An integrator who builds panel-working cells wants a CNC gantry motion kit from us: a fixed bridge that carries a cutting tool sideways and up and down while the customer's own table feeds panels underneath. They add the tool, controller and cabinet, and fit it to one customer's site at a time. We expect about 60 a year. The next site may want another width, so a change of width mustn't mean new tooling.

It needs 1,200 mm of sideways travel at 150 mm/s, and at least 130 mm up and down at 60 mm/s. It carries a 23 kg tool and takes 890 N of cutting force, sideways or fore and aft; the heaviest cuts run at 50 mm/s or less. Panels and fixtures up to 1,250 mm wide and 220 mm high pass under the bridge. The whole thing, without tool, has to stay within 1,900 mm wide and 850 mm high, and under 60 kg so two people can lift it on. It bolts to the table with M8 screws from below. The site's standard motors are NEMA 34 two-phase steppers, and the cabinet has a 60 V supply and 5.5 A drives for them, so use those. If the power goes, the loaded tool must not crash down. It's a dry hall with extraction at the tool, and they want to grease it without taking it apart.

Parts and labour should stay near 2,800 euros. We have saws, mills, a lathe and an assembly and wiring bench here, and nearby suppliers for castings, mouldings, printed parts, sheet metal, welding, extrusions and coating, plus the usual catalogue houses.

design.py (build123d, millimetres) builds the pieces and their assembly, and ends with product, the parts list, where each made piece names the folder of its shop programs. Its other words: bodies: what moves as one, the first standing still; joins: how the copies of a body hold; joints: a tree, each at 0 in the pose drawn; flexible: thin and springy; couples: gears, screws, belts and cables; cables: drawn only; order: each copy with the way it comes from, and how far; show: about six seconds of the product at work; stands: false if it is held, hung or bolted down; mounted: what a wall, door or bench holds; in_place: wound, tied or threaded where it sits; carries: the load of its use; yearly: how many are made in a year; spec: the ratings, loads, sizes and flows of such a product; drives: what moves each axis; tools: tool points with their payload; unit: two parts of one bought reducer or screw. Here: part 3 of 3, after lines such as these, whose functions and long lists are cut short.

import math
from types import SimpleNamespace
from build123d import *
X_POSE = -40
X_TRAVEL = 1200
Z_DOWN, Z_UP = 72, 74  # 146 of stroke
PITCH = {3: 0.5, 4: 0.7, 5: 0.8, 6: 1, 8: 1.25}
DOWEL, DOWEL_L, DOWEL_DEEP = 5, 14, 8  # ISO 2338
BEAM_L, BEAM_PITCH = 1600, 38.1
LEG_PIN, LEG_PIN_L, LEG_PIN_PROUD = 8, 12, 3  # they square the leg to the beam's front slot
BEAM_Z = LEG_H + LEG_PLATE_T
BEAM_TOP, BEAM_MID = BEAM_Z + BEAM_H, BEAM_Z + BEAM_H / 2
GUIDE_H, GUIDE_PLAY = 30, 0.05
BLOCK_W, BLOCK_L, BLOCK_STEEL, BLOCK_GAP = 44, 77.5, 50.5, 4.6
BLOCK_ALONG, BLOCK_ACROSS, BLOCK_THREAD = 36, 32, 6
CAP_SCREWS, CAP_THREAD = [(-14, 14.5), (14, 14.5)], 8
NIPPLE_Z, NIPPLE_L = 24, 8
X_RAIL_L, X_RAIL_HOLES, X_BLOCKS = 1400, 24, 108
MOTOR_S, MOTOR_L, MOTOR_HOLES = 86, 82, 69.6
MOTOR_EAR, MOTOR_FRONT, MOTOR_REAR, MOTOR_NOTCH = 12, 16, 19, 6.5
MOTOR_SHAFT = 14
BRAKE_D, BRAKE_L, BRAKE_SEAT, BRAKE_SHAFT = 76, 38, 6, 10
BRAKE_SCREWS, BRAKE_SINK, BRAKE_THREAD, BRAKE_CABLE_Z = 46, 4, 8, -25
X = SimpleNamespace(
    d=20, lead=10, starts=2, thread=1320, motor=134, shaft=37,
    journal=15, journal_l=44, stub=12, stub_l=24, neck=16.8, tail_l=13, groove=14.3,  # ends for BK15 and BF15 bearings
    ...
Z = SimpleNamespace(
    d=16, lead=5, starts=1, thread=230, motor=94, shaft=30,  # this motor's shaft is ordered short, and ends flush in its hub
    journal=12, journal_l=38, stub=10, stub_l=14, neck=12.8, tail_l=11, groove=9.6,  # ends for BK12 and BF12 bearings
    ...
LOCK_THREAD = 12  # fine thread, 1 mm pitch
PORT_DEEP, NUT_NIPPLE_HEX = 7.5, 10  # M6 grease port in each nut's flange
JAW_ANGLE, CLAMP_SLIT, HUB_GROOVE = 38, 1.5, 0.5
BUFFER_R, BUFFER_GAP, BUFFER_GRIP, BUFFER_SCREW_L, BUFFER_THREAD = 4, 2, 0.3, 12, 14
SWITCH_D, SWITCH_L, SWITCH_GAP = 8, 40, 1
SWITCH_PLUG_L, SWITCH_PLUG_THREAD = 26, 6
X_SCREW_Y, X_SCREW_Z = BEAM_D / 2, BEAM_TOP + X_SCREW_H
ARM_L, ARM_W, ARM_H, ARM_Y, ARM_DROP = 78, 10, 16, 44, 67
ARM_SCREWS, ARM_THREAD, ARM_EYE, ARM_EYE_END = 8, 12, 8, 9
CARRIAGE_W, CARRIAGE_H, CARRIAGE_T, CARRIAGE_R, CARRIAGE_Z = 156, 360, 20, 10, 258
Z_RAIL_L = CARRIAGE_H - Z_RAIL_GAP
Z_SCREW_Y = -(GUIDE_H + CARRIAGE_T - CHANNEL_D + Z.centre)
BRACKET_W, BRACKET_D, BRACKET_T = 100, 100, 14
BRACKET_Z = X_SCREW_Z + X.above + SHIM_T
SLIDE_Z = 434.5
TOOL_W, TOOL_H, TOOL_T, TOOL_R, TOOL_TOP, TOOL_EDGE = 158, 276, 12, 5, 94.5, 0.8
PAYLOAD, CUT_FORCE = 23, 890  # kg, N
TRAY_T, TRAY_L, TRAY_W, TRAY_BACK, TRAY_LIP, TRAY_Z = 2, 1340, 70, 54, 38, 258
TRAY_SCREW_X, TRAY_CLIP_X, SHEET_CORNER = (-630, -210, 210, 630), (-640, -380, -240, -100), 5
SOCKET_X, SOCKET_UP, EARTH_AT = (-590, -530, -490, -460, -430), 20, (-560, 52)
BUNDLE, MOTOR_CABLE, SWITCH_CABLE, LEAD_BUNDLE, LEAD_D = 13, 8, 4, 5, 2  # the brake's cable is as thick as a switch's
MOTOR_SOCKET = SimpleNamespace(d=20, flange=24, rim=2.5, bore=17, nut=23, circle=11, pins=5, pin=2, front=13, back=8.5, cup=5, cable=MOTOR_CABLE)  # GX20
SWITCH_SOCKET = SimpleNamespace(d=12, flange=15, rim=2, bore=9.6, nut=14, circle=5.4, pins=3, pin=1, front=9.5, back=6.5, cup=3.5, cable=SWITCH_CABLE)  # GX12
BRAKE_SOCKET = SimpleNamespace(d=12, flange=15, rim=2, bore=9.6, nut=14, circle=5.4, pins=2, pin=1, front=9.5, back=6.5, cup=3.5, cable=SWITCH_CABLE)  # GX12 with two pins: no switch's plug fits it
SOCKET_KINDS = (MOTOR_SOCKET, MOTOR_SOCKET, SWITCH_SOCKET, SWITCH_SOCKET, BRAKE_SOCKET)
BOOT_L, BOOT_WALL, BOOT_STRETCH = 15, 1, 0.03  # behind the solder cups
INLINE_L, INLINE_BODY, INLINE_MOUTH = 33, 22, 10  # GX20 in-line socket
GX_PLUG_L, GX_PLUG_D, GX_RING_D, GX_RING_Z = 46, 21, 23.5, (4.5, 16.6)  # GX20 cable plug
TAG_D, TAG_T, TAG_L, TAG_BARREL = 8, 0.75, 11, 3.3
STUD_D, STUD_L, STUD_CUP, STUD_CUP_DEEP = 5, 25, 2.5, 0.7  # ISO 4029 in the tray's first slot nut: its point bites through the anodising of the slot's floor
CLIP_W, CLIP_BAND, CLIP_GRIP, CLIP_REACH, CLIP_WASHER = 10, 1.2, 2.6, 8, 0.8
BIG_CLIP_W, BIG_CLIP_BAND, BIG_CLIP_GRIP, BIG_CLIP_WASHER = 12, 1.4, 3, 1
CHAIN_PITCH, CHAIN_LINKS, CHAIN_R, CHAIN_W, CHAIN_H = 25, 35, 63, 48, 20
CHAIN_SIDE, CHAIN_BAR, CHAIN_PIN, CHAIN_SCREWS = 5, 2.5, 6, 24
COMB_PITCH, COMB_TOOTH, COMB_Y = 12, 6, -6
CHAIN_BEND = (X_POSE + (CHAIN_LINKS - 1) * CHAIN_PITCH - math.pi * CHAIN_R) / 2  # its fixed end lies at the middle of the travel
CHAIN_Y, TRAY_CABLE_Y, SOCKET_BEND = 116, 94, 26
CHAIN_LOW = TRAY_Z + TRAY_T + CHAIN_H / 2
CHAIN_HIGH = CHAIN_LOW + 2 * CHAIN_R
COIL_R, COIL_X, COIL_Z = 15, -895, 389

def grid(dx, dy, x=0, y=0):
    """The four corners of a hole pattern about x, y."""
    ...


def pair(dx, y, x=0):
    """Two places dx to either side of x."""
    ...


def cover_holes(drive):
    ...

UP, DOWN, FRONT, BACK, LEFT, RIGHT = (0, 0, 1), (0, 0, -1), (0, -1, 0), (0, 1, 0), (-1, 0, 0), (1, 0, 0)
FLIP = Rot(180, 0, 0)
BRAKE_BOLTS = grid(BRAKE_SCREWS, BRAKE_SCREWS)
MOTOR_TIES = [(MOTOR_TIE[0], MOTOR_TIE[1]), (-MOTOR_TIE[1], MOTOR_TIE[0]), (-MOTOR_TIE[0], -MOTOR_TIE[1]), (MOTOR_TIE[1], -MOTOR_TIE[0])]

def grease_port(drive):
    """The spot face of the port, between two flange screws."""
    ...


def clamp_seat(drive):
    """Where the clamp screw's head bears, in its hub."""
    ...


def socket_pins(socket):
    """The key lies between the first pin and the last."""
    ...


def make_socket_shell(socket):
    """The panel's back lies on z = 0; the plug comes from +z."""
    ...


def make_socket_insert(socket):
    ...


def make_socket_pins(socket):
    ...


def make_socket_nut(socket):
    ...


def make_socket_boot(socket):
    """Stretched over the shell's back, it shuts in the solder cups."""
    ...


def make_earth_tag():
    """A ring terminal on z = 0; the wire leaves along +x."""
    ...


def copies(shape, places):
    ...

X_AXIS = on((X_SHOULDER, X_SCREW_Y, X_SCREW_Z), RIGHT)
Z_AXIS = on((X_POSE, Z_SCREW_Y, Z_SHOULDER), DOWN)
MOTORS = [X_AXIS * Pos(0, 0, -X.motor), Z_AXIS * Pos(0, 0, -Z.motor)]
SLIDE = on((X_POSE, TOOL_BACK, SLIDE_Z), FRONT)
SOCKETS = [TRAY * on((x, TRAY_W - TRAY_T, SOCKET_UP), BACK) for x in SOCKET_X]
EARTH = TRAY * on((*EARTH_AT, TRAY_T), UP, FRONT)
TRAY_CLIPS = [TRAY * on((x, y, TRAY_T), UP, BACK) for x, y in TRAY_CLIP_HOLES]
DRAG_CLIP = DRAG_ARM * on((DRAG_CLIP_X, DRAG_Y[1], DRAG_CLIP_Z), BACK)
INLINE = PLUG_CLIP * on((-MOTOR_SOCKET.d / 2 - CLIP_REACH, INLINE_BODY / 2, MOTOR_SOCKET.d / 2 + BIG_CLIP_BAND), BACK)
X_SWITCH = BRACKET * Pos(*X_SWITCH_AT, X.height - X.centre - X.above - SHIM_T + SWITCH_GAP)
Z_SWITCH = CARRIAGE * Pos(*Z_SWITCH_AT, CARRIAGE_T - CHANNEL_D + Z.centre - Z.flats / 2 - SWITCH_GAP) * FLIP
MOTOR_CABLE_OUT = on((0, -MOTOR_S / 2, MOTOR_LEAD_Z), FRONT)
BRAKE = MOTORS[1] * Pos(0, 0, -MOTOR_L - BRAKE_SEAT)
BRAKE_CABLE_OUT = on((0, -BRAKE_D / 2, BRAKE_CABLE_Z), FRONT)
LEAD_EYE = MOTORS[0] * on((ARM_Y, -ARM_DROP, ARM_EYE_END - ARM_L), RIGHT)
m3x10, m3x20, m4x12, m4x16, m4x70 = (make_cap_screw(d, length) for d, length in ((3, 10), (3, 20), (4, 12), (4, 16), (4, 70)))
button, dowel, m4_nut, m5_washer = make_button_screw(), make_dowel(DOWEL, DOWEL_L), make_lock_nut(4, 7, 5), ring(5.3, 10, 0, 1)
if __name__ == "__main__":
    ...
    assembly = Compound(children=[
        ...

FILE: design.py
        *copies(make_socket_shell(SWITCH_SOCKET), SOCKETS[2:4]),  # Switch socket shell
        *copies(make_socket_insert(SWITCH_SOCKET), SOCKETS[2:4]),  # Switch socket insert
        *copies(make_socket_pins(SWITCH_SOCKET), SOCKETS[2:4]),  # Switch socket pins
        *copies(make_socket_nut(SWITCH_SOCKET), SOCKETS[2:4]),  # Switch socket nut
        *copies(make_socket_boot(SWITCH_SOCKET), SOCKETS[2:4]),  # Switch socket boot
        SOCKETS[4] * make_socket_shell(BRAKE_SOCKET),  # Brake socket shell-1
        SOCKETS[4] * make_socket_insert(BRAKE_SOCKET),  # Brake socket insert-1
        SOCKETS[4] * make_socket_pins(BRAKE_SOCKET),  # Brake socket pins-1
        SOCKETS[4] * make_socket_nut(BRAKE_SOCKET),  # Brake socket nut-1
        SOCKETS[4] * make_socket_boot(BRAKE_SOCKET),  # Brake socket boot-1
        EARTH * make_earth_tag(),  # Earth tag-1
        EARTH * Pos(0, 0, TAG_T) * m4x12,  # Earth screw-1
        EARTH * Pos(0, 0, -TRAY_T) * FLIP * m4_nut,  # Earth nut-1
    ])


# ================================================================ Product
def n(name, *numbers):
    """The copies of a piece with these numbers; a range counts as its members."""
    return [f"{name}-{k}" for number in numbers for k in (number if isinstance(number, range) else [number])]


def upto(name, last, first=1):
    return n(name, range(first, last + 1))


def made(folder, material="aluminium 6061-T6", finish="aluminium"):
    return {"folder": folder, "material": material, "finish": finish}


def unit(name, material, finish, grams, threads=()):
    return {"bought": name, "material": material, "finish": finish, "grams": grams, **({"threads": list(threads)} if threads else {})}


def thread(d, pitch, start, end, male=False):
    return {"male": male, "d": d, "pitch": pitch, "from": list(start), "to": list(end)}


def screws(size, *names, finish="blackened steel"):
    return {name: {"bought": size, "finish": finish} for name in names}


def guide_pieces(axis, length):
    name = f"profile rail and carriage 20, standard, {length} long, 17.8 kN"
    taps = [thread(5, PITCH[5], (x, y, GUIDE_H), (x, y, GUIDE_H - BLOCK_THREAD)) for x, y in grid(BLOCK_ALONG, BLOCK_ACROSS)]
    taps += [thread(3, PITCH[3], (s * BLOCK_STEEL / 2, y, z), (s * (BLOCK_STEEL / 2 - CAP_THREAD), y, z)) for s in (-1, 1) for y, z in CAP_SCREWS]
    return {
        f"{axis} rail": unit(name, "bearing steel", "ground steel", round(2.21 * length)),
        f"{axis} guide block": unit(name, "bearing steel", "ground steel", 270, taps),
        f"{axis} block end cap": unit(name, "acetal (POM)", "black plastic", 12, [thread(4, PITCH[4], (BLOCK_L / 2, 0, NIPPLE_Z), (BLOCK_L / 2 - 6, 0, NIPPLE_Z))]),
        f"{axis} block nipple": unit(name, "steel", "blackened steel" if axis == "X" else "nickel", 2, [thread(4, PITCH[4], (0, 0, 0), (0, 0, -4), True)]),
        **screws("ISO4762 M3x20", f"{axis} end cap screw"),
    }


def drive_pieces(axis, d, bearing, tail, rating, grams):
    screw = f"ball screw and nut {d.d} x {d.lead}, thread {d.thread} long, {rating} kN"
    body = f"{d.width} wide, {d.height} high, centre height {d.centre}"
    fixed = f"fixed support unit with BK{d.journal} foot, {body}, two {bearing} angular contact bearings"
    coupling = f"jaw coupling {d.coupling} x {d.coupling_l} with clamp hubs, bores {d.stub} and {MOTOR_SHAFT} keyed"
    seat = clamp_seat(d).position
    clamp = [thread(d.clamp, PITCH[d.clamp], (seat.X, -CLAMP_SLIT / 2, seat.Z), (seat.X, seat.Y - d.clamp_l - 2, seat.Z))]
    lock = -d.locknut_l / 2
    return {
        f"{axis} ball screw": unit(screw, "bearing steel", "bright steel", grams["screw"], [thread(d.journal, 1, (0, 0, -d.journal_l), (0, 0, LOCK_THREAD - d.journal_l), True)]),
        f"{axis} ball nut": unit(screw, "bearing steel", "grey steel", grams["nut"], [thread(6, PITCH[6], point(grease_port(d)), point(grease_port(d), z=-PORT_DEEP))]),
        f"{axis} nut wiper": unit(screw, "acetal (POM)", "white plastic", 1),
        f"{axis} fixed housing": unit(fixed, "steel C45", "blackened steel", grams["fixed"], [thread(3, PITCH[3], (x, y, -d.length), (x, y, 10 - d.length)) for x, y in cover_holes(d)]),
        f"{axis} bearing cover": unit(fixed, "steel C45", "blackened steel", grams["cover"]),
        f"{axis} thrust bearing outer": unit(fixed, "bearing steel", "ground steel", grams["outer"]),
        f"{axis} thrust bearing inner": unit(fixed, "bearing steel", "ground steel", grams["inner"]),
        f"{axis} support seal": unit(fixed, "rubber NBR", "black rubber", 1),
        f"{axis} shoulder collar": unit(fixed, "steel C45", "blackened steel", grams["collar"]),
        f"{axis} nut collar": unit(fixed, "steel C45", "blackened steel", 1.7 * grams["collar"]),
        f"{axis} locknut": unit(f"square bearing locknut M{d.journal} x 1", "steel C45", "zinc steel" if axis == "X" else "blackened steel", grams["locknut"],
                                [thread(d.journal, 1, (0, 0, 0), (0, 0, -d.locknut_l)), thread(4, PITCH[4], (0, d.journal / 2, lock), (0, d.journal / 2 + 6, lock))]),
        f"{axis} floating housing": unit(f"floating support block with BF{d.journal} foot, {body}", "steel C45", "blackened steel", grams["floating"]),
        f"{axis} tail bearing outer": {"bought": f"BEARING {tail}"},
        f"{axis} tail bearing inner": {"bought": f"BEARING {tail}"},
        f"{axis} circlip": unit(f"shaft circlip DIN 471 {d.tail[0]} x 1, groove {d.groove} x 1.1", "spring steel", "blackened spring steel", 0.6),
        f"{axis} screw hub": unit(coupling, "aluminium", "polished aluminium", grams["hub"], clamp),
        f"{axis} motor hub": unit(coupling, "aluminium", "polished aluminium", grams["hub"], clamp),
        f"{axis} spider": unit(coupling, "TPU", "black plastic", 4),
        **screws(f"ISO4762 M{d.clamp}x{d.clamp_l}", f"{axis} clamp screw, thread lock"),
        **screws(f"ISO4762 M{d.bolt}x{BUFFER_SCREW_L}", f"{axis} buffer screw, thread lock"),
    }


def socket_pieces(name, s, rating, grams):
    bought = f"GX aviation connector, {s.d} mm panel socket, {s.pins} pins, {rating}"
    return {
        f"{name} shell": unit(bought, "zinc alloy, nickel plated", "nickel", grams[0], [thread(s.d, 1, (0, 0, 0), (0, 0, s.front), True)]),
        f"{name} insert": unit(bought, "phenolic", "black plastic", grams[1]),
        f"{name} pins": unit(bought, "brass, silver plated", "brass", grams[2]),
        f"{name} nut": unit(bought, "brass, nickel plated", "nickel", grams[3], [thread(s.d, 1, (0, 0, TRAY_T), (0, 0, TRAY_T + 2))]),
        f"{name} boot": unit(f"rubber boot for connector shell {s.d}, cable {s.cable}", "rubber NBR", "black rubber", grams[4]),
    }


MOTOR = "NEMA stepper motor 34, 86 x 82, keyed shaft 14, 4 N m, 5.5 A"
BRAKE_UNIT = f"spring-applied brake 24 V DC, 0.8 A, 2 N m, {BRAKE_D} x {BRAKE_L}, bore {BRAKE_SHAFT}, with 2.5 m cable"
MOTOR_FIXED = ("Motor front cap", "Motor stator", "Motor coil former", "Motor coils", "Motor lead board", "Motor grommet", "Motor wave washer")
CHAIN = f"cable drag chain, snap-open, inside {CHAIN_H - 2 * CHAIN_BAR:g} x {CHAIN_W - 2 * CHAIN_SIDE}, radius {CHAIN_R}, {CHAIN_LINKS} links of {CHAIN_PITCH}, end links with tie combs"


def motor_case(k):
    return [f"{name}-{k}" for name in MOTOR_FIXED] + [f"{'XZ'[k - 1]} motor rear cap-1"] + n("Motor bearing outer", 2 * k - 1, 2 * k)


def motor_rotor(k):
    return [f"{'XZ'[k - 1]} motor shaft-1", f"Motor rotor-{k}", f"Motor magnet-{k}", *n("Motor bearing inner", 2 * k - 1, 2 * k)]


def four(name, k):
    """The k-th set of four copies."""
    return upto(name, 4 * k, 4 * k - 3)


def blocks(axis, *numbers):
    return [c for k in numbers for c in n(f"{axis} guide block", k) + n(f"{axis} block end cap", 2 * k - 1, 2 * k) + four(f"{axis} end cap screw", k) + n(f"{axis} block nipple", k)]


def ball_nut(axis):
    return [f"{axis} ball nut-1", *upto(f"{axis} nut wiper", 2)]


def on_nut(axis, k):
    """All that travels with a ball nut."""
    return [*ball_nut(axis), f"{axis} nut nipple-1", f"{axis} nut housing-1", *upto(f"{axis} nut screw, thread lock", 6), *upto(f"{axis} buffer screw, thread lock", 2), *upto(f"{axis} buffer", 2),
            *n("Nut shim", 2 * k - 1, 2 * k), *upto(f"{axis} housing screw, thread lock", 4)]


def support_case(axis):
    return [f"{axis} fixed housing-1", f"{axis} bearing cover-1", f"{axis} thrust bearing outer-1", *upto(f"{axis} support seal", 2)]


def support_core(axis):
    return [f"{axis} thrust bearing inner-1", f"{axis} shoulder collar-1", f"{axis} nut collar-1"]


def coupling(axis):
    return [f"{axis} screw hub-1", f"{axis} motor hub-1", f"{axis} spider-1"]


def spindle(axis, k):
    """All that turns with a screw."""
    return [f"{axis} ball screw-1", *support_core(axis), f"{axis} locknut-1", f"Locknut set screw-{k}", f"{axis} tail bearing inner-1", f"{axis} circlip-1",
            *coupling(axis), *upto(f"{axis} clamp screw, thread lock", 2), *motor_rotor(k)]


def put(names, way=None, travel=None):
    return {"put": names if isinstance(names, list) else [names], **({"from": list(way), "travel": travel} if way else {})}


def screw_steps(axis, k, d, far, near, face):
    """A screw is built up on the bench. far and near point to its two ends, face away from the supports' feet."""
    axis_place = X_AXIS if axis == "X" else Z_AXIS
    port = [round(v, 3) for v in Plane(axis_place * grease_port(d)).z_dir]
    return [
        {"group": f"{axis} support", "steps": [put(support_case(axis) + support_core(axis)), put(four("Bearing cover screw", k), near, 15)]},  # as its maker closes it
        {"group": f"{axis} screw", "steps": [
            put([f"{axis} ball screw-1", *ball_nut(axis)]),
            put(f"{axis} nut nipple-1", port, 10),
            put(f"{axis} nut housing-1", far, d.thread),
            put(upto(f"{axis} nut screw, thread lock", 6), near, 25),
            put(upto(f"{axis} buffer screw, thread lock", 2), far, 20),
            put(f"{axis} buffer-1", near, d.thread),
            put(f"{axis} buffer-2", far, d.thread),
            put(f"@{axis} support", near, 80),
            put(f"{axis} locknut-1", near, 40),
            put(f"Locknut set screw-{k}", face, 10),
            put([f"{axis} tail bearing outer-1", f"{axis} tail bearing inner-1"], far, 20),
            put(f"{axis} circlip-1", far, 10),
            put(f"{axis} floating housing-1", far, 25),
        ]},
        put(f"@{axis} screw", face, 80),
        put(upto(f"{axis} support screw", 6), face, 50),
        put(coupling(axis), near, 120),
    ]


def motor_group(axis, k, rear, *more):
    """A motor as its maker closes it, and what is then built onto it."""
    return {"group": f"{axis} motor", "steps": [put(motor_case(k) + motor_rotor(k)), put(four("Motor tie screw", k), rear, 80), *more]}


def block_steps(axis, k, outward, way, travel):
    """A guide block as its maker closes it, then slid onto its rail. Its nipple points outward."""
    inward = [-v for v in outward]
    return [
        {"group": f"{axis} block {k}", "steps": [
            put(f"{axis} guide block-{k}"),
            put(f"{axis} block end cap-{2 * k - 1}", outward, 10),
            put(f"{axis} block end cap-{2 * k}", inward, 10),
            put(n(f"{axis} end cap screw", 4 * k - 3, 4 * k - 2), outward, 25),
            put(n(f"{axis} end cap screw", 4 * k - 1, 4 * k), inward, 25),
            put(f"{axis} block nipple-{k}", outward, 10),
        ]},
        put(f"@{axis} block {k}", way, travel),
    ]


def leg_steps(k):
    return [
        {"group": f"leg {k}", "steps": [
            put(f"Leg-{k}"),
            put(n("Left guard", 2 * k - 1, 2 * k) + n("Right guard", 2 * k - 1, 2 * k), DOWN, 25),
            put(four("Guard screw", k), DOWN, 20),
            put(f"Leg plate-{k}", UP, 10),
            put(upto("Leg screw", 8 * k, 8 * k - 7), UP, 30),
            put(n("Leg dowel", 2 * k - 1, 2 * k), UP, 15),
        ]},
        put(f"@leg {k}", DOWN, 10),
    ]


def point(place, x=0, y=0, z=0):
    return [round(v, 2) for v in (place * Pos(x, y, z)).position]


def in_clip(screw, d, across=0, up=0, along=0):
    """A point of a cable in the P-clip of size d whose screw stands at screw."""
    return point(screw, across - d / 2 - CLIP_REACH, along, up + d / 2 + CLIP_BAND)


def to_cups(k, x=0, y=0):
    """Through the boot of socket k to its solder cups, at x, y from their middle."""
    cups = -SOCKET_KINDS[k].back - SOCKET_KINDS[k].cup
    return [["frame", point(SOCKETS[k], 0.35 * x, 0.35 * y, cups - BOOT_L), BACK], ["frame", point(SOCKETS[k], x, y, cups), BACK]]


def x_lead(k, finish):
    """One of the X motor's four leads: a coil under the motor, the lead arm's eye, then its pin."""
    out, eye = MOTORS[0] * MOTOR_CABLE_OUT, point(LEAD_EYE)
    u, v = grid(LEAD_D, LEAD_D)[k]
    r, y = COIL_R + 1.5 * u, X_SCREW_Y + 2 * v
    coil = [["frame", [COIL_X + r * math.cos(a), y + 3 * i, COIL_Z + r * math.sin(a)], [-math.sin(a), 0.1, math.cos(a)]] for i, a in enumerate(math.radians(d) for d in (130, 200, 270, 340))]
    return {"d": LEAD_D, "finish": finish, "through": [
        ["frame", point(out, v, u, -4), DOWN], ["frame", point(out, v, u, 3), DOWN], *coil,
        ["frame", [eye[0] + u, eye[1] - ARM_W, eye[2] + v], BACK], ["frame", [eye[0] + u, eye[1] + ARM_W / 2, eye[2] + v], BACK],
        ["frame", [eye[0] + 20, TRAY_CABLE_Y + 3 - u, eye[2] + v], RIGHT], ["frame", [-BEAM_L / 2, TRAY_CABLE_Y - u, eye[2] + v - 4], [1, 0, -0.3]],
        ["frame", [-TRAY_L / 2 - 20, TRAY_CABLE_Y - u, BEAM_Z + 20 + 1.5 * v], [1, 0, -1.2]],
        *[["frame", in_clip(TRAY_CLIPS[0], LEAD_BUNDLE, -u, v, along), RIGHT] for along in (CLIP_W, -2 * CLIP_W)],
        *to_cups(0, *socket_pins(MOTOR_SOCKET)[(0, 1, 3, 2)[k]]),
    ]}


def z_lead(k, finish):
    """One of the Z motor's four leads: a loop above the motor, then down to its plug."""
    u, v = grid(LEAD_D, LEAD_D)[k]
    out = MOTORS[1] * MOTOR_CABLE_OUT
    way = [(point(out, z=-4), BACK), (point(out, z=3), BACK), (point(out, 6, -19, 17), (0.5, 0.2, 1)), (point(out, 14, -33, 36), BACK), (point(out, 4, -10, 54), (-0.5, 0, -1)),
           *[(point(INLINE, z=dz - INLINE_L), DOWN) for dz in (-8, 8)]]
    return {"d": LEAD_D, "finish": finish, "through": [["carriage", [x + u, y - v * d[2], z + v * d[1]], d] for (x, y, z), d in way]}


def in_chain(y):
    """From the chain's moving end link round its bend to its fixed end link."""
    tip = (CHAIN_PITCH + CHAIN_H) / 2
    turn = [["frame", [CHAIN_BEND + CHAIN_R * math.sin(a), y, CHAIN_LOW + CHAIN_R * (1 + math.cos(a))], [math.cos(a), 0, -math.sin(a)]] for a in (math.radians(45 * k) for k in range(5))]
    return [["carriage", [X_POSE + tip, y, CHAIN_HIGH], RIGHT], *turn, ["frame", [tip, y, CHAIN_LOW], LEFT]]


def carriage_cable(k, start, across, up, y):
    """From start through the drag arm's clip, over both combs at y, and along the tray to socket k; across and up are its place in the clips."""
    d = SOCKET_KINDS[k].cable
    bend, lift, comb = 3.75 * d, COMB_Y + d / 2, ((CHAIN_PITCH + CHAIN_H) / 2, CHAIN_PITCH / 2)
    above, below = Vector(in_clip(DRAG_CLIP, BUNDLE, across, up, CLIP_W / 2)), Vector(X_POSE - comb[0] - bend, y, CHAIN_HIGH - lift + bend)
    slant = (below - above).normalized()
    run = TRAY_CLIP_X[1] - SOCKET_X[k] - SOCKET_BEND  # past the last clip it rises toward its socket
    return {"d": d, "finish": "black rubber", "through": [
        *start, ["carriage", in_clip(DRAG_CLIP, BUNDLE, across, up, -CLIP_W / 2), DOWN],
        *[["carriage", list(p), list(way)] for p, way in ((above, DOWN), ((above + below) / 2, Vector(UP) - 2 * slant.Z * slant), (below, DOWN))],
        *[["carriage", [X_POSE - dx, y, CHAIN_HIGH - lift], RIGHT] for dx in comb], *in_chain(y), *[["frame", [-dx, y, CHAIN_LOW + lift], LEFT] for dx in reversed(comb)],
        *[["frame", in_clip(clip, BUNDLE, across, up, along), LEFT] for clip in TRAY_CLIPS[:0:-1] for along in (-CLIP_W, CLIP_W)],
        ["frame", in_clip(TRAY_CLIPS[1], BUNDLE, across - run / 60, up + run / 12, run), LEFT], *to_cups(k),
    ]}


LEAD_COLOURS = ("black plastic", "blue plastic", "red plastic", "dark green plastic")
OVER_BEAM = BRACKET_Z + BRACKET_T + 6
TOOL_POINT = point(SLIDE, 0, TOOL_TOP - TOOL_H + 50, TOOL_T)

ALL_SOCKETS = [[f"{name} socket {part}-{k}" for part in ("shell", "insert", "pins", "boot", "nut")] for name, count in (("Motor", 2), ("Switch", 2), ("Brake", 1)) for k in range(1, count + 1)]

product = {
    "name": "CNC gantry motion kit, two-axis Cartesian robot",
    "yearly": 60,
    "pieces": {
        "Beam": made("beam", "aluminium 6063-T6", "anodised aluminium"),
        "Leg": made("leg", "aluminium 6063-T6", "anodised aluminium"),
        "Leg plate": made("leg_plate"),
        "Left guard": made("left_guard", "PA12", "black plastic"),
        "Right guard": made("right_guard", "PA12", "black plastic"),
        "End cover": made("end_cover", "aluminium 5052-H32"),
        "Slot plug": made("slot_plug", "PA12", "black plastic"),
        "Fixed riser": made("fixed_riser"),
        "Floating riser": made("floating_riser"),
        "Motor plate": made("motor_plate"),
        "Lead arm": made("lead_arm"),
        "Carriage plate": made("carriage_plate"),
        "Nut bracket": made("nut_bracket"),
        "X nut housing": made("x_nut_housing"),
        "Motor shelf": made("motor_shelf"),
        "Shelf cleat": made("shelf_cleat"),
        "Tool plate": made("tool_plate", finish="brushed aluminium"),
        "Block spacer": made("block_spacer"),
        "Z nut housing": made("z_nut_housing"),
        "X buffer": made("x_buffer", "TPU", "black plastic"),
        "Z buffer": made("z_buffer", "TPU", "black plastic"),
        "Nut shim": made("nut_shim", "stainless steel 304", "bright steel"),
        "Cable tray": made("cable_tray", "aluminium 5052-H32"),
        "Drag arm": made("drag_arm", "aluminium 5052-H32"),
        **guide_pieces("X", X_RAIL_L),
        **guide_pieces("Z", Z_RAIL_L),
        **drive_pieces("X", X, 7002, 6002, 11, dict(screw=2930, nut=340, fixed=420, cover=50, outer=44, inner=17, collar=6, locknut=16, floating=330, hub=80)),
        **drive_pieces("Z", Z, 7001, 6000, 13.5, dict(screw=355, nut=220, fixed=270, cover=30, outer=31, inner=11, collar=4, locknut=11, floating=235, hub=27)),
        "Motor front cap": unit(MOTOR, "die-cast aluminium", "aluminium", 200, [thread(4, PITCH[4], (x, y, -MOTOR_FRONT), (x, y, 10 - MOTOR_FRONT)) for x, y in MOTOR_TIES]),
        "Motor stator": unit(MOTOR, "laminated steel", "black paint", 1050),
        "X motor rear cap": unit(MOTOR, "die-cast aluminium", "aluminium", 150),
        "Z motor rear cap": unit(MOTOR, "die-cast aluminium", "aluminium", 220, [thread(4, PITCH[4], (x, y, -MOTOR_L - BRAKE_SEAT), (x, y, BRAKE_THREAD - MOTOR_L - BRAKE_SEAT)) for x, y in BRAKE_BOLTS]),
        "Z brake body": unit(BRAKE_UNIT, "steel C45", "black paint", 950),
        "Z brake rotor": unit(BRAKE_UNIT, "aluminium", "aluminium", 45),
        "Motor coil former": unit(MOTOR, "PA6", "white plastic", 8),
        "Motor coils": unit(MOTOR, "copper", "copper", 190),
        "Motor lead board": unit(MOTOR, "FR4", "green plastic", 2),
        "Motor grommet": unit(MOTOR, "rubber", "black rubber", 1),
        "X motor shaft": unit(MOTOR, "stainless steel 303", "ground steel", 190),
        "Z motor shaft": unit(MOTOR, "stainless steel 303", "ground steel", 199),
        "Motor rotor": unit(MOTOR, "laminated steel", "grey steel", 490),
        "Motor magnet": unit(MOTOR, "neodymium", "nickel", 38),
        "Motor bearing outer": unit(MOTOR, "bearing steel", "ground steel", 32),
        "Motor bearing inner": unit(MOTOR, "bearing steel", "ground steel", 13),
        "Motor wave washer": unit(MOTOR, "spring steel", "blackened steel", 1),  # drawn as a plain ring of its fitted height
        **screws("ISO4762 M3x10", "Bearing cover screw"),
        **screws("ISO4762 M4x12", "Clip screw", "Earth screw"),
        **screws("ISO4762 M4x14", "Drag clip screw"),
        **screws("ISO4762 M4x16", "Lead arm screw"),
        **screws("ISO4762 M4x40", "Z brake screw, thread lock"),
        **screws("ISO4762 M4x70", "Motor tie screw", finish="zinc steel"),
        **screws("ISO4762 M5x12", "Tray screw", "Plug clip screw"),
        **screws("ISO4762 M5x16", "Z housing screw, thread lock", "Drag arm screw, thread lock"),
        **screws("ISO4762 M5x20", "X rail screw", "Z rail screw", "Carriage screw", "Z nut screw, thread lock"),
        **screws("ISO4762 M5x22", "Tool plate screw"),
        **screws("ISO4762 M5x35", "X motor screw"),
        **screws("ISO4762 M6x16", "Riser screw"),
        **screws("ISO4762 M6x20", "X nut screw, thread lock", "Bracket screw, thread lock", "X housing screw, thread lock", "Cleat screw"),
        **screws("ISO4762 M6x22", "Z motor screw, thread lock"),
        **screws("ISO4762 M6x25", "Shelf screw"),
        **screws("ISO4762 M6x40", "X support screw", finish="zinc steel"),
        **screws("ISO4762 M6x40", "Z support screw"),
        **screws("ISO4762 M8x22", "Beam screw"),
        **screws("ISO4762 M8x30", "Motor plate screw, thread lock"),
        **screws("ISO7380 M8x20", "Leg screw", "Cover screw", finish="zinc steel"),
        **screws("ISO10642 M3x12", "Chain screw"),
        **screws("ISO10642 M4x16", "Guard screw"),
        **screws("ISO4026 M4x5", "Locknut set screw"),
        **{f"{axis} nut nipple": unit(f"grease nipple M6, {form}", "zinc steel", "zinc steel", grams, [thread(6, PITCH[6], (0, 0, -5.5), (0, 0, 0), True)])
           for axis, form, grams in (("X", "cone head, long, 23 overall", 5.4), ("Z", "DIN 3405 A, funnel type", 1.8))},
        **screws(f"ISO2338 {DOWEL}x{DOWEL_L}", "Bracket dowel", "Block dowel", "Shelf dowel", "Spacer dowel", finish="ground steel"),
        **screws(f"ISO2338 {LEG_PIN}x{LEG_PIN_L}", "Leg dowel", finish="ground steel"),
        "Clip washer": {"bought": "ISO7089 M4"},
        "Plug clip washer": {"bought": "ISO7089 M5"},
        "X motor washer": {"bought": "ISO7089 M5"},
        "Z motor washer": {"bought": "ISO7089 M6"},
        "Motor plate washer": {"bought": "ISO7089 M8"},
        "X motor nut": {"bought": "ISO10511 M5"},
        "Clip nut": {"bought": "ISO10511 M4"},
        "Earth nut": {"bought": "ISO10511 M4"},
        "Earth stud": unit(f"cup point set screw ISO 4029 M{STUD_D} x {STUD_L}", "steel", "zinc steel", 3, [thread(STUD_D, PITCH[STUD_D], (0, 0, 0), (0, 0, STUD_L), True)]),
        "Earth stud nut": {"bought": f"ISO10511 M{STUD_D}"},
        "Chain nut": {"bought": "ISO10511 M3"},
        "Switch nut": {"bought": "ISO4035 M8x1"},
        "Beam lock washer": unit("spring lock washer DIN 7980 for M8", "spring steel", "blackened steel", 1.1),  # a split ring, drawn closed and flat
        **{f"Slot nut M{d}": unit(f"T-slot nut for profile, slot 8, M{d}, drop-in with ball, steel", "mild steel", "zinc steel", grams, [thread(d, PITCH[d], (0, 0, 1.2), (0, 0, -6.4))])
           for d, grams in ((5, 14.3), (6, 13.8), (8, 12.6))},
        "Home switch": unit("inductive proximity home switch M8 x 1, 2 mm, PNP, 24 V 10 mA, with M8 connector", "brass, nickel plated", "nickel", 12, [thread(SWITCH_D, 1, (0, 0, 0), (0, 0, SWITCH_L), True)]),
        "Switch plug": unit("moulded plug of M8 cordset, female, 3 pins, PUR, 60 V, 3 A", "TPU", "black plastic", 5, [thread(SWITCH_D, 1, (0, 0, -SWITCH_PLUG_THREAD), (0, 0, 0))]),
        "Lead grommet": unit(f"rubber sleeve grommet for hole {ARM_EYE}, wall {ARM_W}, bore {ARM_EYE - 2}", "rubber EPDM", "black rubber", 0.5),
        # The chain is bought complete; the 300 g of links between its two ends are not in the mass
        "Drag chain fixed end": unit(CHAIN, "PA6-GF30", "black plastic", 12),
        "Drag chain moving end": unit(CHAIN, "PA6-GF30", "black plastic", 12),
        **{f"{name} cable tie": {**unit("cable tie 2.5 x 100, nylon, 80 N", "pa6", "black plastic", 0.2), "flexible": True} for name in ("Motor", "Switch")},
        **{name: {**unit(f"nylon P-clip {d} mm, {width} wide, M{m}, black", "pa6", "black plastic", grams), "flexible": True}
           for name, d, width, m, grams in (("Bundle clip", BUNDLE, CLIP_W, 4, 0.95), ("X lead clip", LEAD_BUNDLE, CLIP_W, 4, 0.6), ("Plug clip", MOTOR_SOCKET.d, BIG_CLIP_W, 5, 2))},
        "Z motor plug": unit("GX aviation in-line connector GX20-5, 5 pins, 250 V, 7 A", "zinc alloy, nickel plated", "nickel", 32, [thread(MOTOR_SOCKET.d, 1, (0, 0, 0), (0, 0, MOTOR_SOCKET.front), True)]),
        "Z cable plug": unit("GX aviation plug GX20-5, 5 contacts, 10 mm cable, 250 V, 7 A", "zinc alloy, nickel plated", "nickel", 41, [thread(MOTOR_SOCKET.d, 1, (0, 0, GX_RING_Z[0]), (0, 0, MOTOR_SOCKET.front))]),
        **socket_pieces("Motor socket", MOTOR_SOCKET, "250 V, 7 A", (14.9, 2.4, 2.5, 2.4, 1.6)),
        **socket_pieces("Switch socket", SWITCH_SOCKET, "125 V, 5 A", (5.2, 0.6, 0.3, 1, 0.8)),
        **socket_pieces("Brake socket", BRAKE_SOCKET, "125 V, 5 A", (5.2, 0.6, 0.2, 1, 0.8)),
        "Earth tag": unit("crimp ring terminal M4, bare, 0.5-1.5 mm2", "copper, tinned", "tin", 0.6),
    },
    "bodies": {
        "frame": ["Beam-1"],
        "x spindle": spindle("X", 1),
        "carriage": [
            "Carriage plate-1", *upto("Carriage screw", 16), *upto("Block dowel", 2), *blocks("X", 1, 2, 3, 4), "Nut bracket-1", *upto("Bracket screw, thread lock", 3), *upto("Bracket dowel", 2),
            *on_nut("X", 1), *upto("Home switch", 2), *upto("Switch nut", 2), *upto("Switch plug", 2),
            "Shelf cleat-1", *upto("Cleat screw", 2), "Motor shelf-1", *upto("Shelf screw", 4), *upto("Shelf dowel", 2),
            *upto("Z rail", 2), *upto("Z rail screw", 12), *support_case("Z"), *four("Bearing cover screw", 2), "Z floating housing-1", "Z tail bearing outer-1", *upto("Z support screw", 6),
            *motor_case(2), *four("Motor tie screw", 2), *upto("Z motor washer", 4), *upto("Z motor screw, thread lock", 4), "Z brake body-1", *upto("Z brake screw, thread lock", 4),
            "Drag arm-1", *upto("Drag arm screw, thread lock", 2), "Drag chain moving end-1", *n("Chain screw", 3, 4), *n("Chain nut", 3, 4), "Motor cable tie-2", "Switch cable tie-2",
            "Bundle clip-4", "Clip washer-5", "Drag clip screw-1", "Clip nut-5", "Z motor plug-1", "Z cable plug-1", "Plug clip-1", "Plug clip washer-1", "Plug clip screw-1",
        ],
        "z spindle": [*spindle("Z", 2), "Z brake rotor-1"],
        "slide": ["Tool plate-1", *upto("Tool plate screw", 16), *upto("Block spacer", 2), *upto("Spacer dowel", 4), *blocks("Z", 1, 2, 3, 4), *on_nut("Z", 2)],
    },
    "joins": [
        *[[f"Leg dowel-{k}", f"Leg plate-{(k + 1) // 2}", "press"] for k in range(1, 5)],
        *[[pin, "Carriage plate-1", "press"] for pin in upto("Bracket dowel", 2) + upto("Block dowel", 2) + upto("Shelf dowel", 2)],
        *[[pin, "Tool plate-1", "press"] for pin in upto("Spacer dowel", 4)],
        ["Z brake rotor-1", "Z motor shaft-1", "press"],  # drawn at its nominal size
        *[join for axis in "XZ" for join in (
            [f"{axis} screw hub-1", f"{axis} ball screw-1", "clamp"],
            [f"{axis} motor hub-1", f"{axis} motor shaft-1", "clamp"],
            [f"{axis} tail bearing inner-1", f"{axis} ball screw-1", "press"],  # a light fit on a k5 journal, drawn at its nominal size
            [f"{axis} circlip-1", f"{axis} ball screw-1", "snap"],
            *[[f"{axis} buffer-1", head, "press"] for head in upto(f"{axis} nut screw, thread lock", 6)],
            *[[f"{axis} buffer-2", head, "press"] for head in upto(f"{axis} buffer screw, thread lock", 2)],
        )],
        # The sockets come complete, with the pins moulded into the insert and the insert rolled into the shell
        *[join for shell, insert, pins, boot, _ in ALL_SOCKETS for join in ([insert, shell, "crimp"], [pins, insert, "press"], [boot, shell, "press"])],
        ["Plug clip-1", "Z motor plug-1", "clamp"],
        *[[f"{name} cable tie-{k}", f"Drag chain {end} end-1", "tie"] for name in ("Motor", "Switch") for k, end in ((1, "fixed"), (2, "moving"))],
    ],
    # The ranges are the controller's. The buffers meet the screw supports 4 (X) and 3 (Z) further on, with about 1200 and 950 mm2.
    # Peak thrust squeezes them by 1.5 and 2.3 of the 14 and 7 that lie above the screw heads, and no block's balls leave their rail.
    "joints": [
        {"name": "x", "type": "slide", "on": "frame", "moves": "carriage", "at": [X_POSE, -GUIDE_H / 2, BEAM_MID], "axis": RIGHT, "range": [-X_TRAVEL / 2 - X_POSE, X_TRAVEL / 2 - X_POSE]},
        {"name": "z", "type": "slide", "on": "carriage", "moves": "slide", "at": [X_POSE, Z_SCREW_Y, SLIDE_Z], "axis": UP, "range": [-Z_DOWN, Z_UP]},
        {"name": "x screw", "type": "hinge", "on": "frame", "moves": "x spindle", "at": point(X_AXIS, z=-X.length / 2), "axis": RIGHT},
        {"name": "z screw", "type": "hinge", "on": "carriage", "moves": "z spindle", "at": point(Z_AXIS, z=-Z.length / 2), "axis": UP},
    ],
    "couples": [
        {"follows": "x screw", "drive": "x", "ratio": -360 / X.lead, "between": ["X ball screw-1", "X ball nut-1"], "unit": True},
        {"follows": "z screw", "drive": "z", "ratio": -360 / Z.lead, "between": ["Z ball screw-1", "Z ball nut-1"], "unit": True},
    ],
    # On 60 V the motors give 4 N m at standstill, 3 N m at 300 rpm and 2 N m up to 900 rpm, through screws of 90 % efficiency.
    # The heaviest cut is taken at 50 mm/s or less, where X has 1700 N. Holding current carries Z, and its brake takes over when the power goes.
    "drives": [
        {"joint": "x", "by": ["Motor stator-1", "Motor rotor-1"], "rated": 1100, "peak": 2200, "speed": 150},
        {"joint": "z", "by": ["Motor stator-2", "Motor rotor-2"], "rated": 2200, "peak": 4500, "speed": 60},
    ],
    "tools": [{"on": "Tool plate-1", "at": TOOL_POINT, "payload_kg": PAYLOAD}],
    # Supplies, fuses, drives and stop button stand in the buyer's cabinet. The stop button halts both drives and opens the 60 V contactor.
    # A voltage monitor on the drives' side of that contactor cuts the Z brake's 24 V below 45 V, so that the brake closes after a stop as in a power cut.
    # The controller's relay, in series with the monitor, opens the brake only while the Z drive is enabled and reports no fault.
    #   60 V DC, 10 A, from the cabinet's motor supply: two chopper drives for 24 to 70 V, each 5.5 A a phase.
    #   24 V DC, 1 A, from the cabinet's control supply: the home switches and the Z brake.
    #   X motor: X drive, pins 1 to 4 of Motor socket-1 (7 A a pin), its four 0.75 mm2 leads A+ A- B+ B-. Pin 5 earths the tray at its tag, and the beam through the tray's earth stud.
    #   Z motor: Z drive, Motor socket-2, a screened chain cable 4 x 0.75 mm2 with its screen on pin 5, the plug pair behind the shelf, its four leads.
    #   X and Z home switches: two controller inputs, Switch socket-1 and -2 (+24 V, 0 V, signal), two M8 cordsets 3 x 0.25 mm2 through the chain.
    #   Z brake: the monitor's contact and the controller's relay in series, Brake socket-1 (+24 V, 0 V), the brake's own cable 2 x 0.34 mm2 through the chain.
    # No mains is on the gantry. Plugs and sockets are soldered on at the bench, and the finished leads are laid into the open chain and clips.
    # A sheathed cable ends at the middle of its solder cups
    "cables": [
        *[lead(k, finish) for lead in (x_lead, z_lead) for k, finish in enumerate(LEAD_COLOURS)],
        {"d": LEAD_D, "finish": "green plastic", "through": [
            *[["frame", point(EARTH, TAG_L + dx, 0, TAG_BARREL / 2), FRONT] for dx in (-4, 2)], ["frame", [EARTH_AT[0] - 14, TRAY_CABLE_Y + 7, TRAY_Z + 11], [-1, 0, 0.5]],
            *to_cups(0, *socket_pins(MOTOR_SOCKET)[-1]),
        ]},
        # The drag chain carries the next four cables over 650 mm unsupported, and keeps a third of its width and a tooth for the tool's own; its links are drawn as their two side bands
        *[{"d": CHAIN_SIDE, "finish": "black plastic", "through": in_chain(y)} for y, _ in pair((CHAIN_W - CHAIN_SIDE) / 2, 0, CHAIN_Y)],
        carriage_cable(1, [
            *[["carriage", point(INLINE, z=GX_PLUG_L + dz), DOWN] for dz in (-8, 0)], *[["carriage", [X_POSE - 26, y, OVER_BEAM], BACK] for y in (37, 66)],
        ], -2.2, 0, CHAIN_Y - COMB_PITCH),
        carriage_cable(2, [
            *[["carriage", point(X_SWITCH, z=SWITCH_L + SWITCH_PLUG_L + dz), UP] for dz in (-6, 0)],
            ["carriage", [X_POSE + 12, 69, OVER_BEAM + 72], [-1, 0.9, 0]], ["carriage", [X_POSE - 16, 95, OVER_BEAM + 36], [-0.1, 0.1, -1]],
        ], 2.5, 3.8, CHAIN_Y + SWITCH_CABLE),
        carriage_cable(3, [
            *[["carriage", point(Z_SWITCH, z=SWITCH_L + SWITCH_PLUG_L + dz), BACK] for dz in (-6, 0)], ["carriage", [X_POSE - 4, 70, OVER_BEAM + 10], [-0.6, 1, 0]],
        ], 2.5, -3.8, CHAIN_Y - SWITCH_CABLE),
        carriage_cable(4, [
            *[["carriage", point(BRAKE * BRAKE_CABLE_OUT, z=dz), BACK] for dz in (-6, 2)],
            ["carriage", [X_POSE, 52, OVER_BEAM + 172], DOWN], ["carriage", [X_POSE - 6, 80, OVER_BEAM + 30], [-0.3, 0.6, -1]],
        ], 3.8, 0, CHAIN_Y),
    ],
    "order": [
        put("Beam-1"),  # upside down on the bench, until the legs are on
        put(upto("Slot nut M5", 52) + upto("Slot nut M6", 8) + upto("Slot nut M8", 8), RIGHT, BEAM_L),
        *leg_steps(1),
        *leg_steps(2),
        put(upto("Beam lock washer", 8), DOWN, 10),
        put(upto("Beam screw", 8), DOWN, 30),
        put(upto("X rail", 2), FRONT, 20),
        put(upto("X rail screw", 48), FRONT, 35),
        *[step for k, way in ((1, LEFT), (2, LEFT), (3, RIGHT), (4, RIGHT)) for step in block_steps("X", k, way, way, X_RAIL_L / 2 + BLOCK_L)],
        put(four("Slot plug", 1), LEFT, 10),
        put(four("Slot plug", 2), RIGHT, 10),
        put("End cover-1", LEFT, 10),
        put("End cover-2", RIGHT, 10),
        put(upto("Cover screw", 6), LEFT, 25),
        put(upto("Cover screw", 14, 7), RIGHT, 25),
        put(["Fixed riser-1", "Floating riser-1"], UP, 10),
        put(upto("Riser screw", 8), UP, 25),
        *screw_steps("X", 1, X, RIGHT, LEFT, UP),
        motor_group("X", 1, LEFT),
        {"group": "motor plate", "steps": [
            put("Motor plate-1"),
            put("Lead arm-1", LEFT, 10),
            put(upto("Lead arm screw", 2), RIGHT, 20),
            put("Lead grommet-1", BACK, 15),
            put("@X motor", LEFT, 50),
            put(upto("X motor screw", 4), RIGHT, 40),
            put(upto("X motor washer", 4), LEFT, 80),
            put(upto("X motor nut", 4), LEFT, 80),
        ]},
        put("@motor plate", LEFT, 50),
        put(upto("Motor plate washer", 2), LEFT, 10),
        put(upto("Motor plate screw, thread lock", 2), LEFT, 35),  # tightened with a straightedge on both hubs of the coupling
        put(upto("X clamp screw, thread lock", 2), UP, 25),
        {"group": "carriage", "steps": [
            put("Carriage plate-1"),
            put(upto("Bracket dowel", 2) + upto("Block dowel", 2), BACK, 10),
            put(upto("Shelf dowel", 2), UP, 10),
            put("Home switch-2", BACK, 25),
            put("Switch nut-2", BACK, 30),
            put("Nut bracket-1", BACK, 15),
            put(upto("Bracket screw, thread lock", 3), FRONT, 35),
            put("Home switch-1", UP, 20),
            put("Switch nut-1", UP, 30),
            put("Shelf cleat-1", BACK, 10),
            put(upto("Cleat screw", 2), BACK, 40),  # tightened once the shelf has drawn the cleat level
        ]},
        put("@carriage", FRONT, 120),
        put(upto("Carriage screw", 16), FRONT, 30),
        put(upto("Nut shim", 2), LEFT, 80),  # as thick as the gap, gauged with the carriage beside the fixed support
        put(upto("X housing screw, thread lock", 4), UP, 30),
        put(upto("Z rail", 2), FRONT, 20),  # pressed against the land while they are tightened
        put(upto("Z rail screw", 12), FRONT, 35),
        *[step for k, way in ((1, DOWN), (3, DOWN), (2, UP), (4, UP)) for step in block_steps("Z", k, way, UP, CARRIAGE_H)],
        *screw_steps("Z", 2, Z, DOWN, UP, FRONT),
        put("Motor shelf-1", UP, 20),
        put(upto("Shelf screw", 4), UP, 30),
        motor_group("Z", 2, UP, put("Z brake rotor-1", UP, 40), put("Z brake body-1", UP, 50), put(upto("Z brake screw, thread lock", 4), UP, 50)),
        put("@Z motor", UP, 50),
        put(upto("Z motor washer", 4), UP, 80),
        put(upto("Z motor screw, thread lock", 4), UP, 100),
        put(upto("Z clamp screw, thread lock", 2), FRONT, 25),
        put(n("Nut shim", 3, 4), FRONT, 20),  # gauged from the blocks' faces
        {"group": "tool plate", "steps": [put("Tool plate-1"), put(upto("Spacer dowel", 4), BACK, 10), put(upto("Block spacer", 2), BACK, 10)]},
        put("@tool plate", FRONT, 20),
        put(upto("Tool plate screw", 16) + upto("Z housing screw, thread lock", 4), FRONT, 30),
        {"group": "tray", "steps": [
            put("Cable tray-1"),
            *[step for *socket, boot, nut in ALL_SOCKETS for step in (put(socket, FRONT, 20), put(boot, FRONT, 15), put(nut, BACK, 15))],
            put("Earth tag-1", UP, 10),
            put("Earth screw-1", UP, 15),
            put("Earth nut-1", DOWN, 10),
            put(["X lead clip-1", *upto("Bundle clip", 3)], UP, 10),
            put(upto("Clip washer", 4), UP, 10),
            put(upto("Clip screw", 4), UP, 15),
            put(upto("Clip nut", 4), DOWN, 10),
            put("Drag chain fixed end-1", UP, 10),
            put(upto("Chain screw", 2), UP, 30),
            put(upto("Chain nut", 2), DOWN, 10),
        ]},
        put("Earth stud-1", BACK, 20),  # tightened into the slot's floor before the tray is hung on it
        put("@tray", BACK, 20),
        put(upto("Tray screw", 3), BACK, 20),
        put("Earth stud nut-1", BACK, 15),
        {"group": "drag arm", "steps": [put("Drag arm-1"), put("Bundle clip-4", BACK, 10), put("Clip washer-5", BACK, 10), put("Drag clip screw-1", BACK, 20), put("Clip nut-5", FRONT, 10)]},
        put("@drag arm", UP, 20),
        put(upto("Drag arm screw, thread lock", 2), UP, 20),
        put("Drag chain moving end-1", DOWN, 10),
        put(n("Chain screw", 3, 4), DOWN, 30),
        put(n("Chain nut", 3, 4), UP, 10),
        {"group": "Z plug", "steps": [put("Z motor plug-1"), put("Plug clip-1", UP, 35)]},
        put("@Z plug", BACK, 20),
        put("Plug clip washer-1", BACK, 10),
        put("Plug clip screw-1", BACK, 15),
        put("Z cable plug-1", DOWN, 15),
        put("Switch plug-1", UP, 10),
        put("Switch plug-2", BACK, 10),
        {"put": upto("Motor cable tie", 2) + upto("Switch cable tie", 2), "in_place": "tied"},
    ],
    "show": [
        {"move": {"z": Z_UP - 4}, "seconds": 0.6},
        {"move": {"x": -520}, "seconds": 1.2},
        {"move": {"z": 6 - Z_DOWN}, "seconds": 0.8},
        {"move": {"x": 40, "z": -30}, "seconds": 1.2, "steady": True},
        {"move": {"x": 600, "z": 6 - Z_DOWN}, "seconds": 1.2, "steady": True},
        {"move": {"z": Z_UP - 4}, "seconds": 0.8},
        {"move": {"x": 0, "z": 0}, "seconds": 1.2},
    ],
    "stands": False,
    "mounted": upto("Leg", 2),  # it must be bolted to the buyer's table, by the M8 threads in the legs: with a tool on it, it would tip forward
    "carries": [{"on": ["Tool plate-1"], "newtons": round(PAYLOAD * 9.81)}],
    "spec": {
        "grams": 48000,
        "size": [1700, None, 750],
        "volts": 60,
        "mates": [["Motor plate-1", "NEMA 34"], ["Motor shelf-1", "NEMA 34"]],
        "loads": [{"on": "Tool plate-1", "newtons": CUT_FORCE, "way": way, "at": TOOL_POINT} for way in (RIGHT, FRONT)],
    },
}
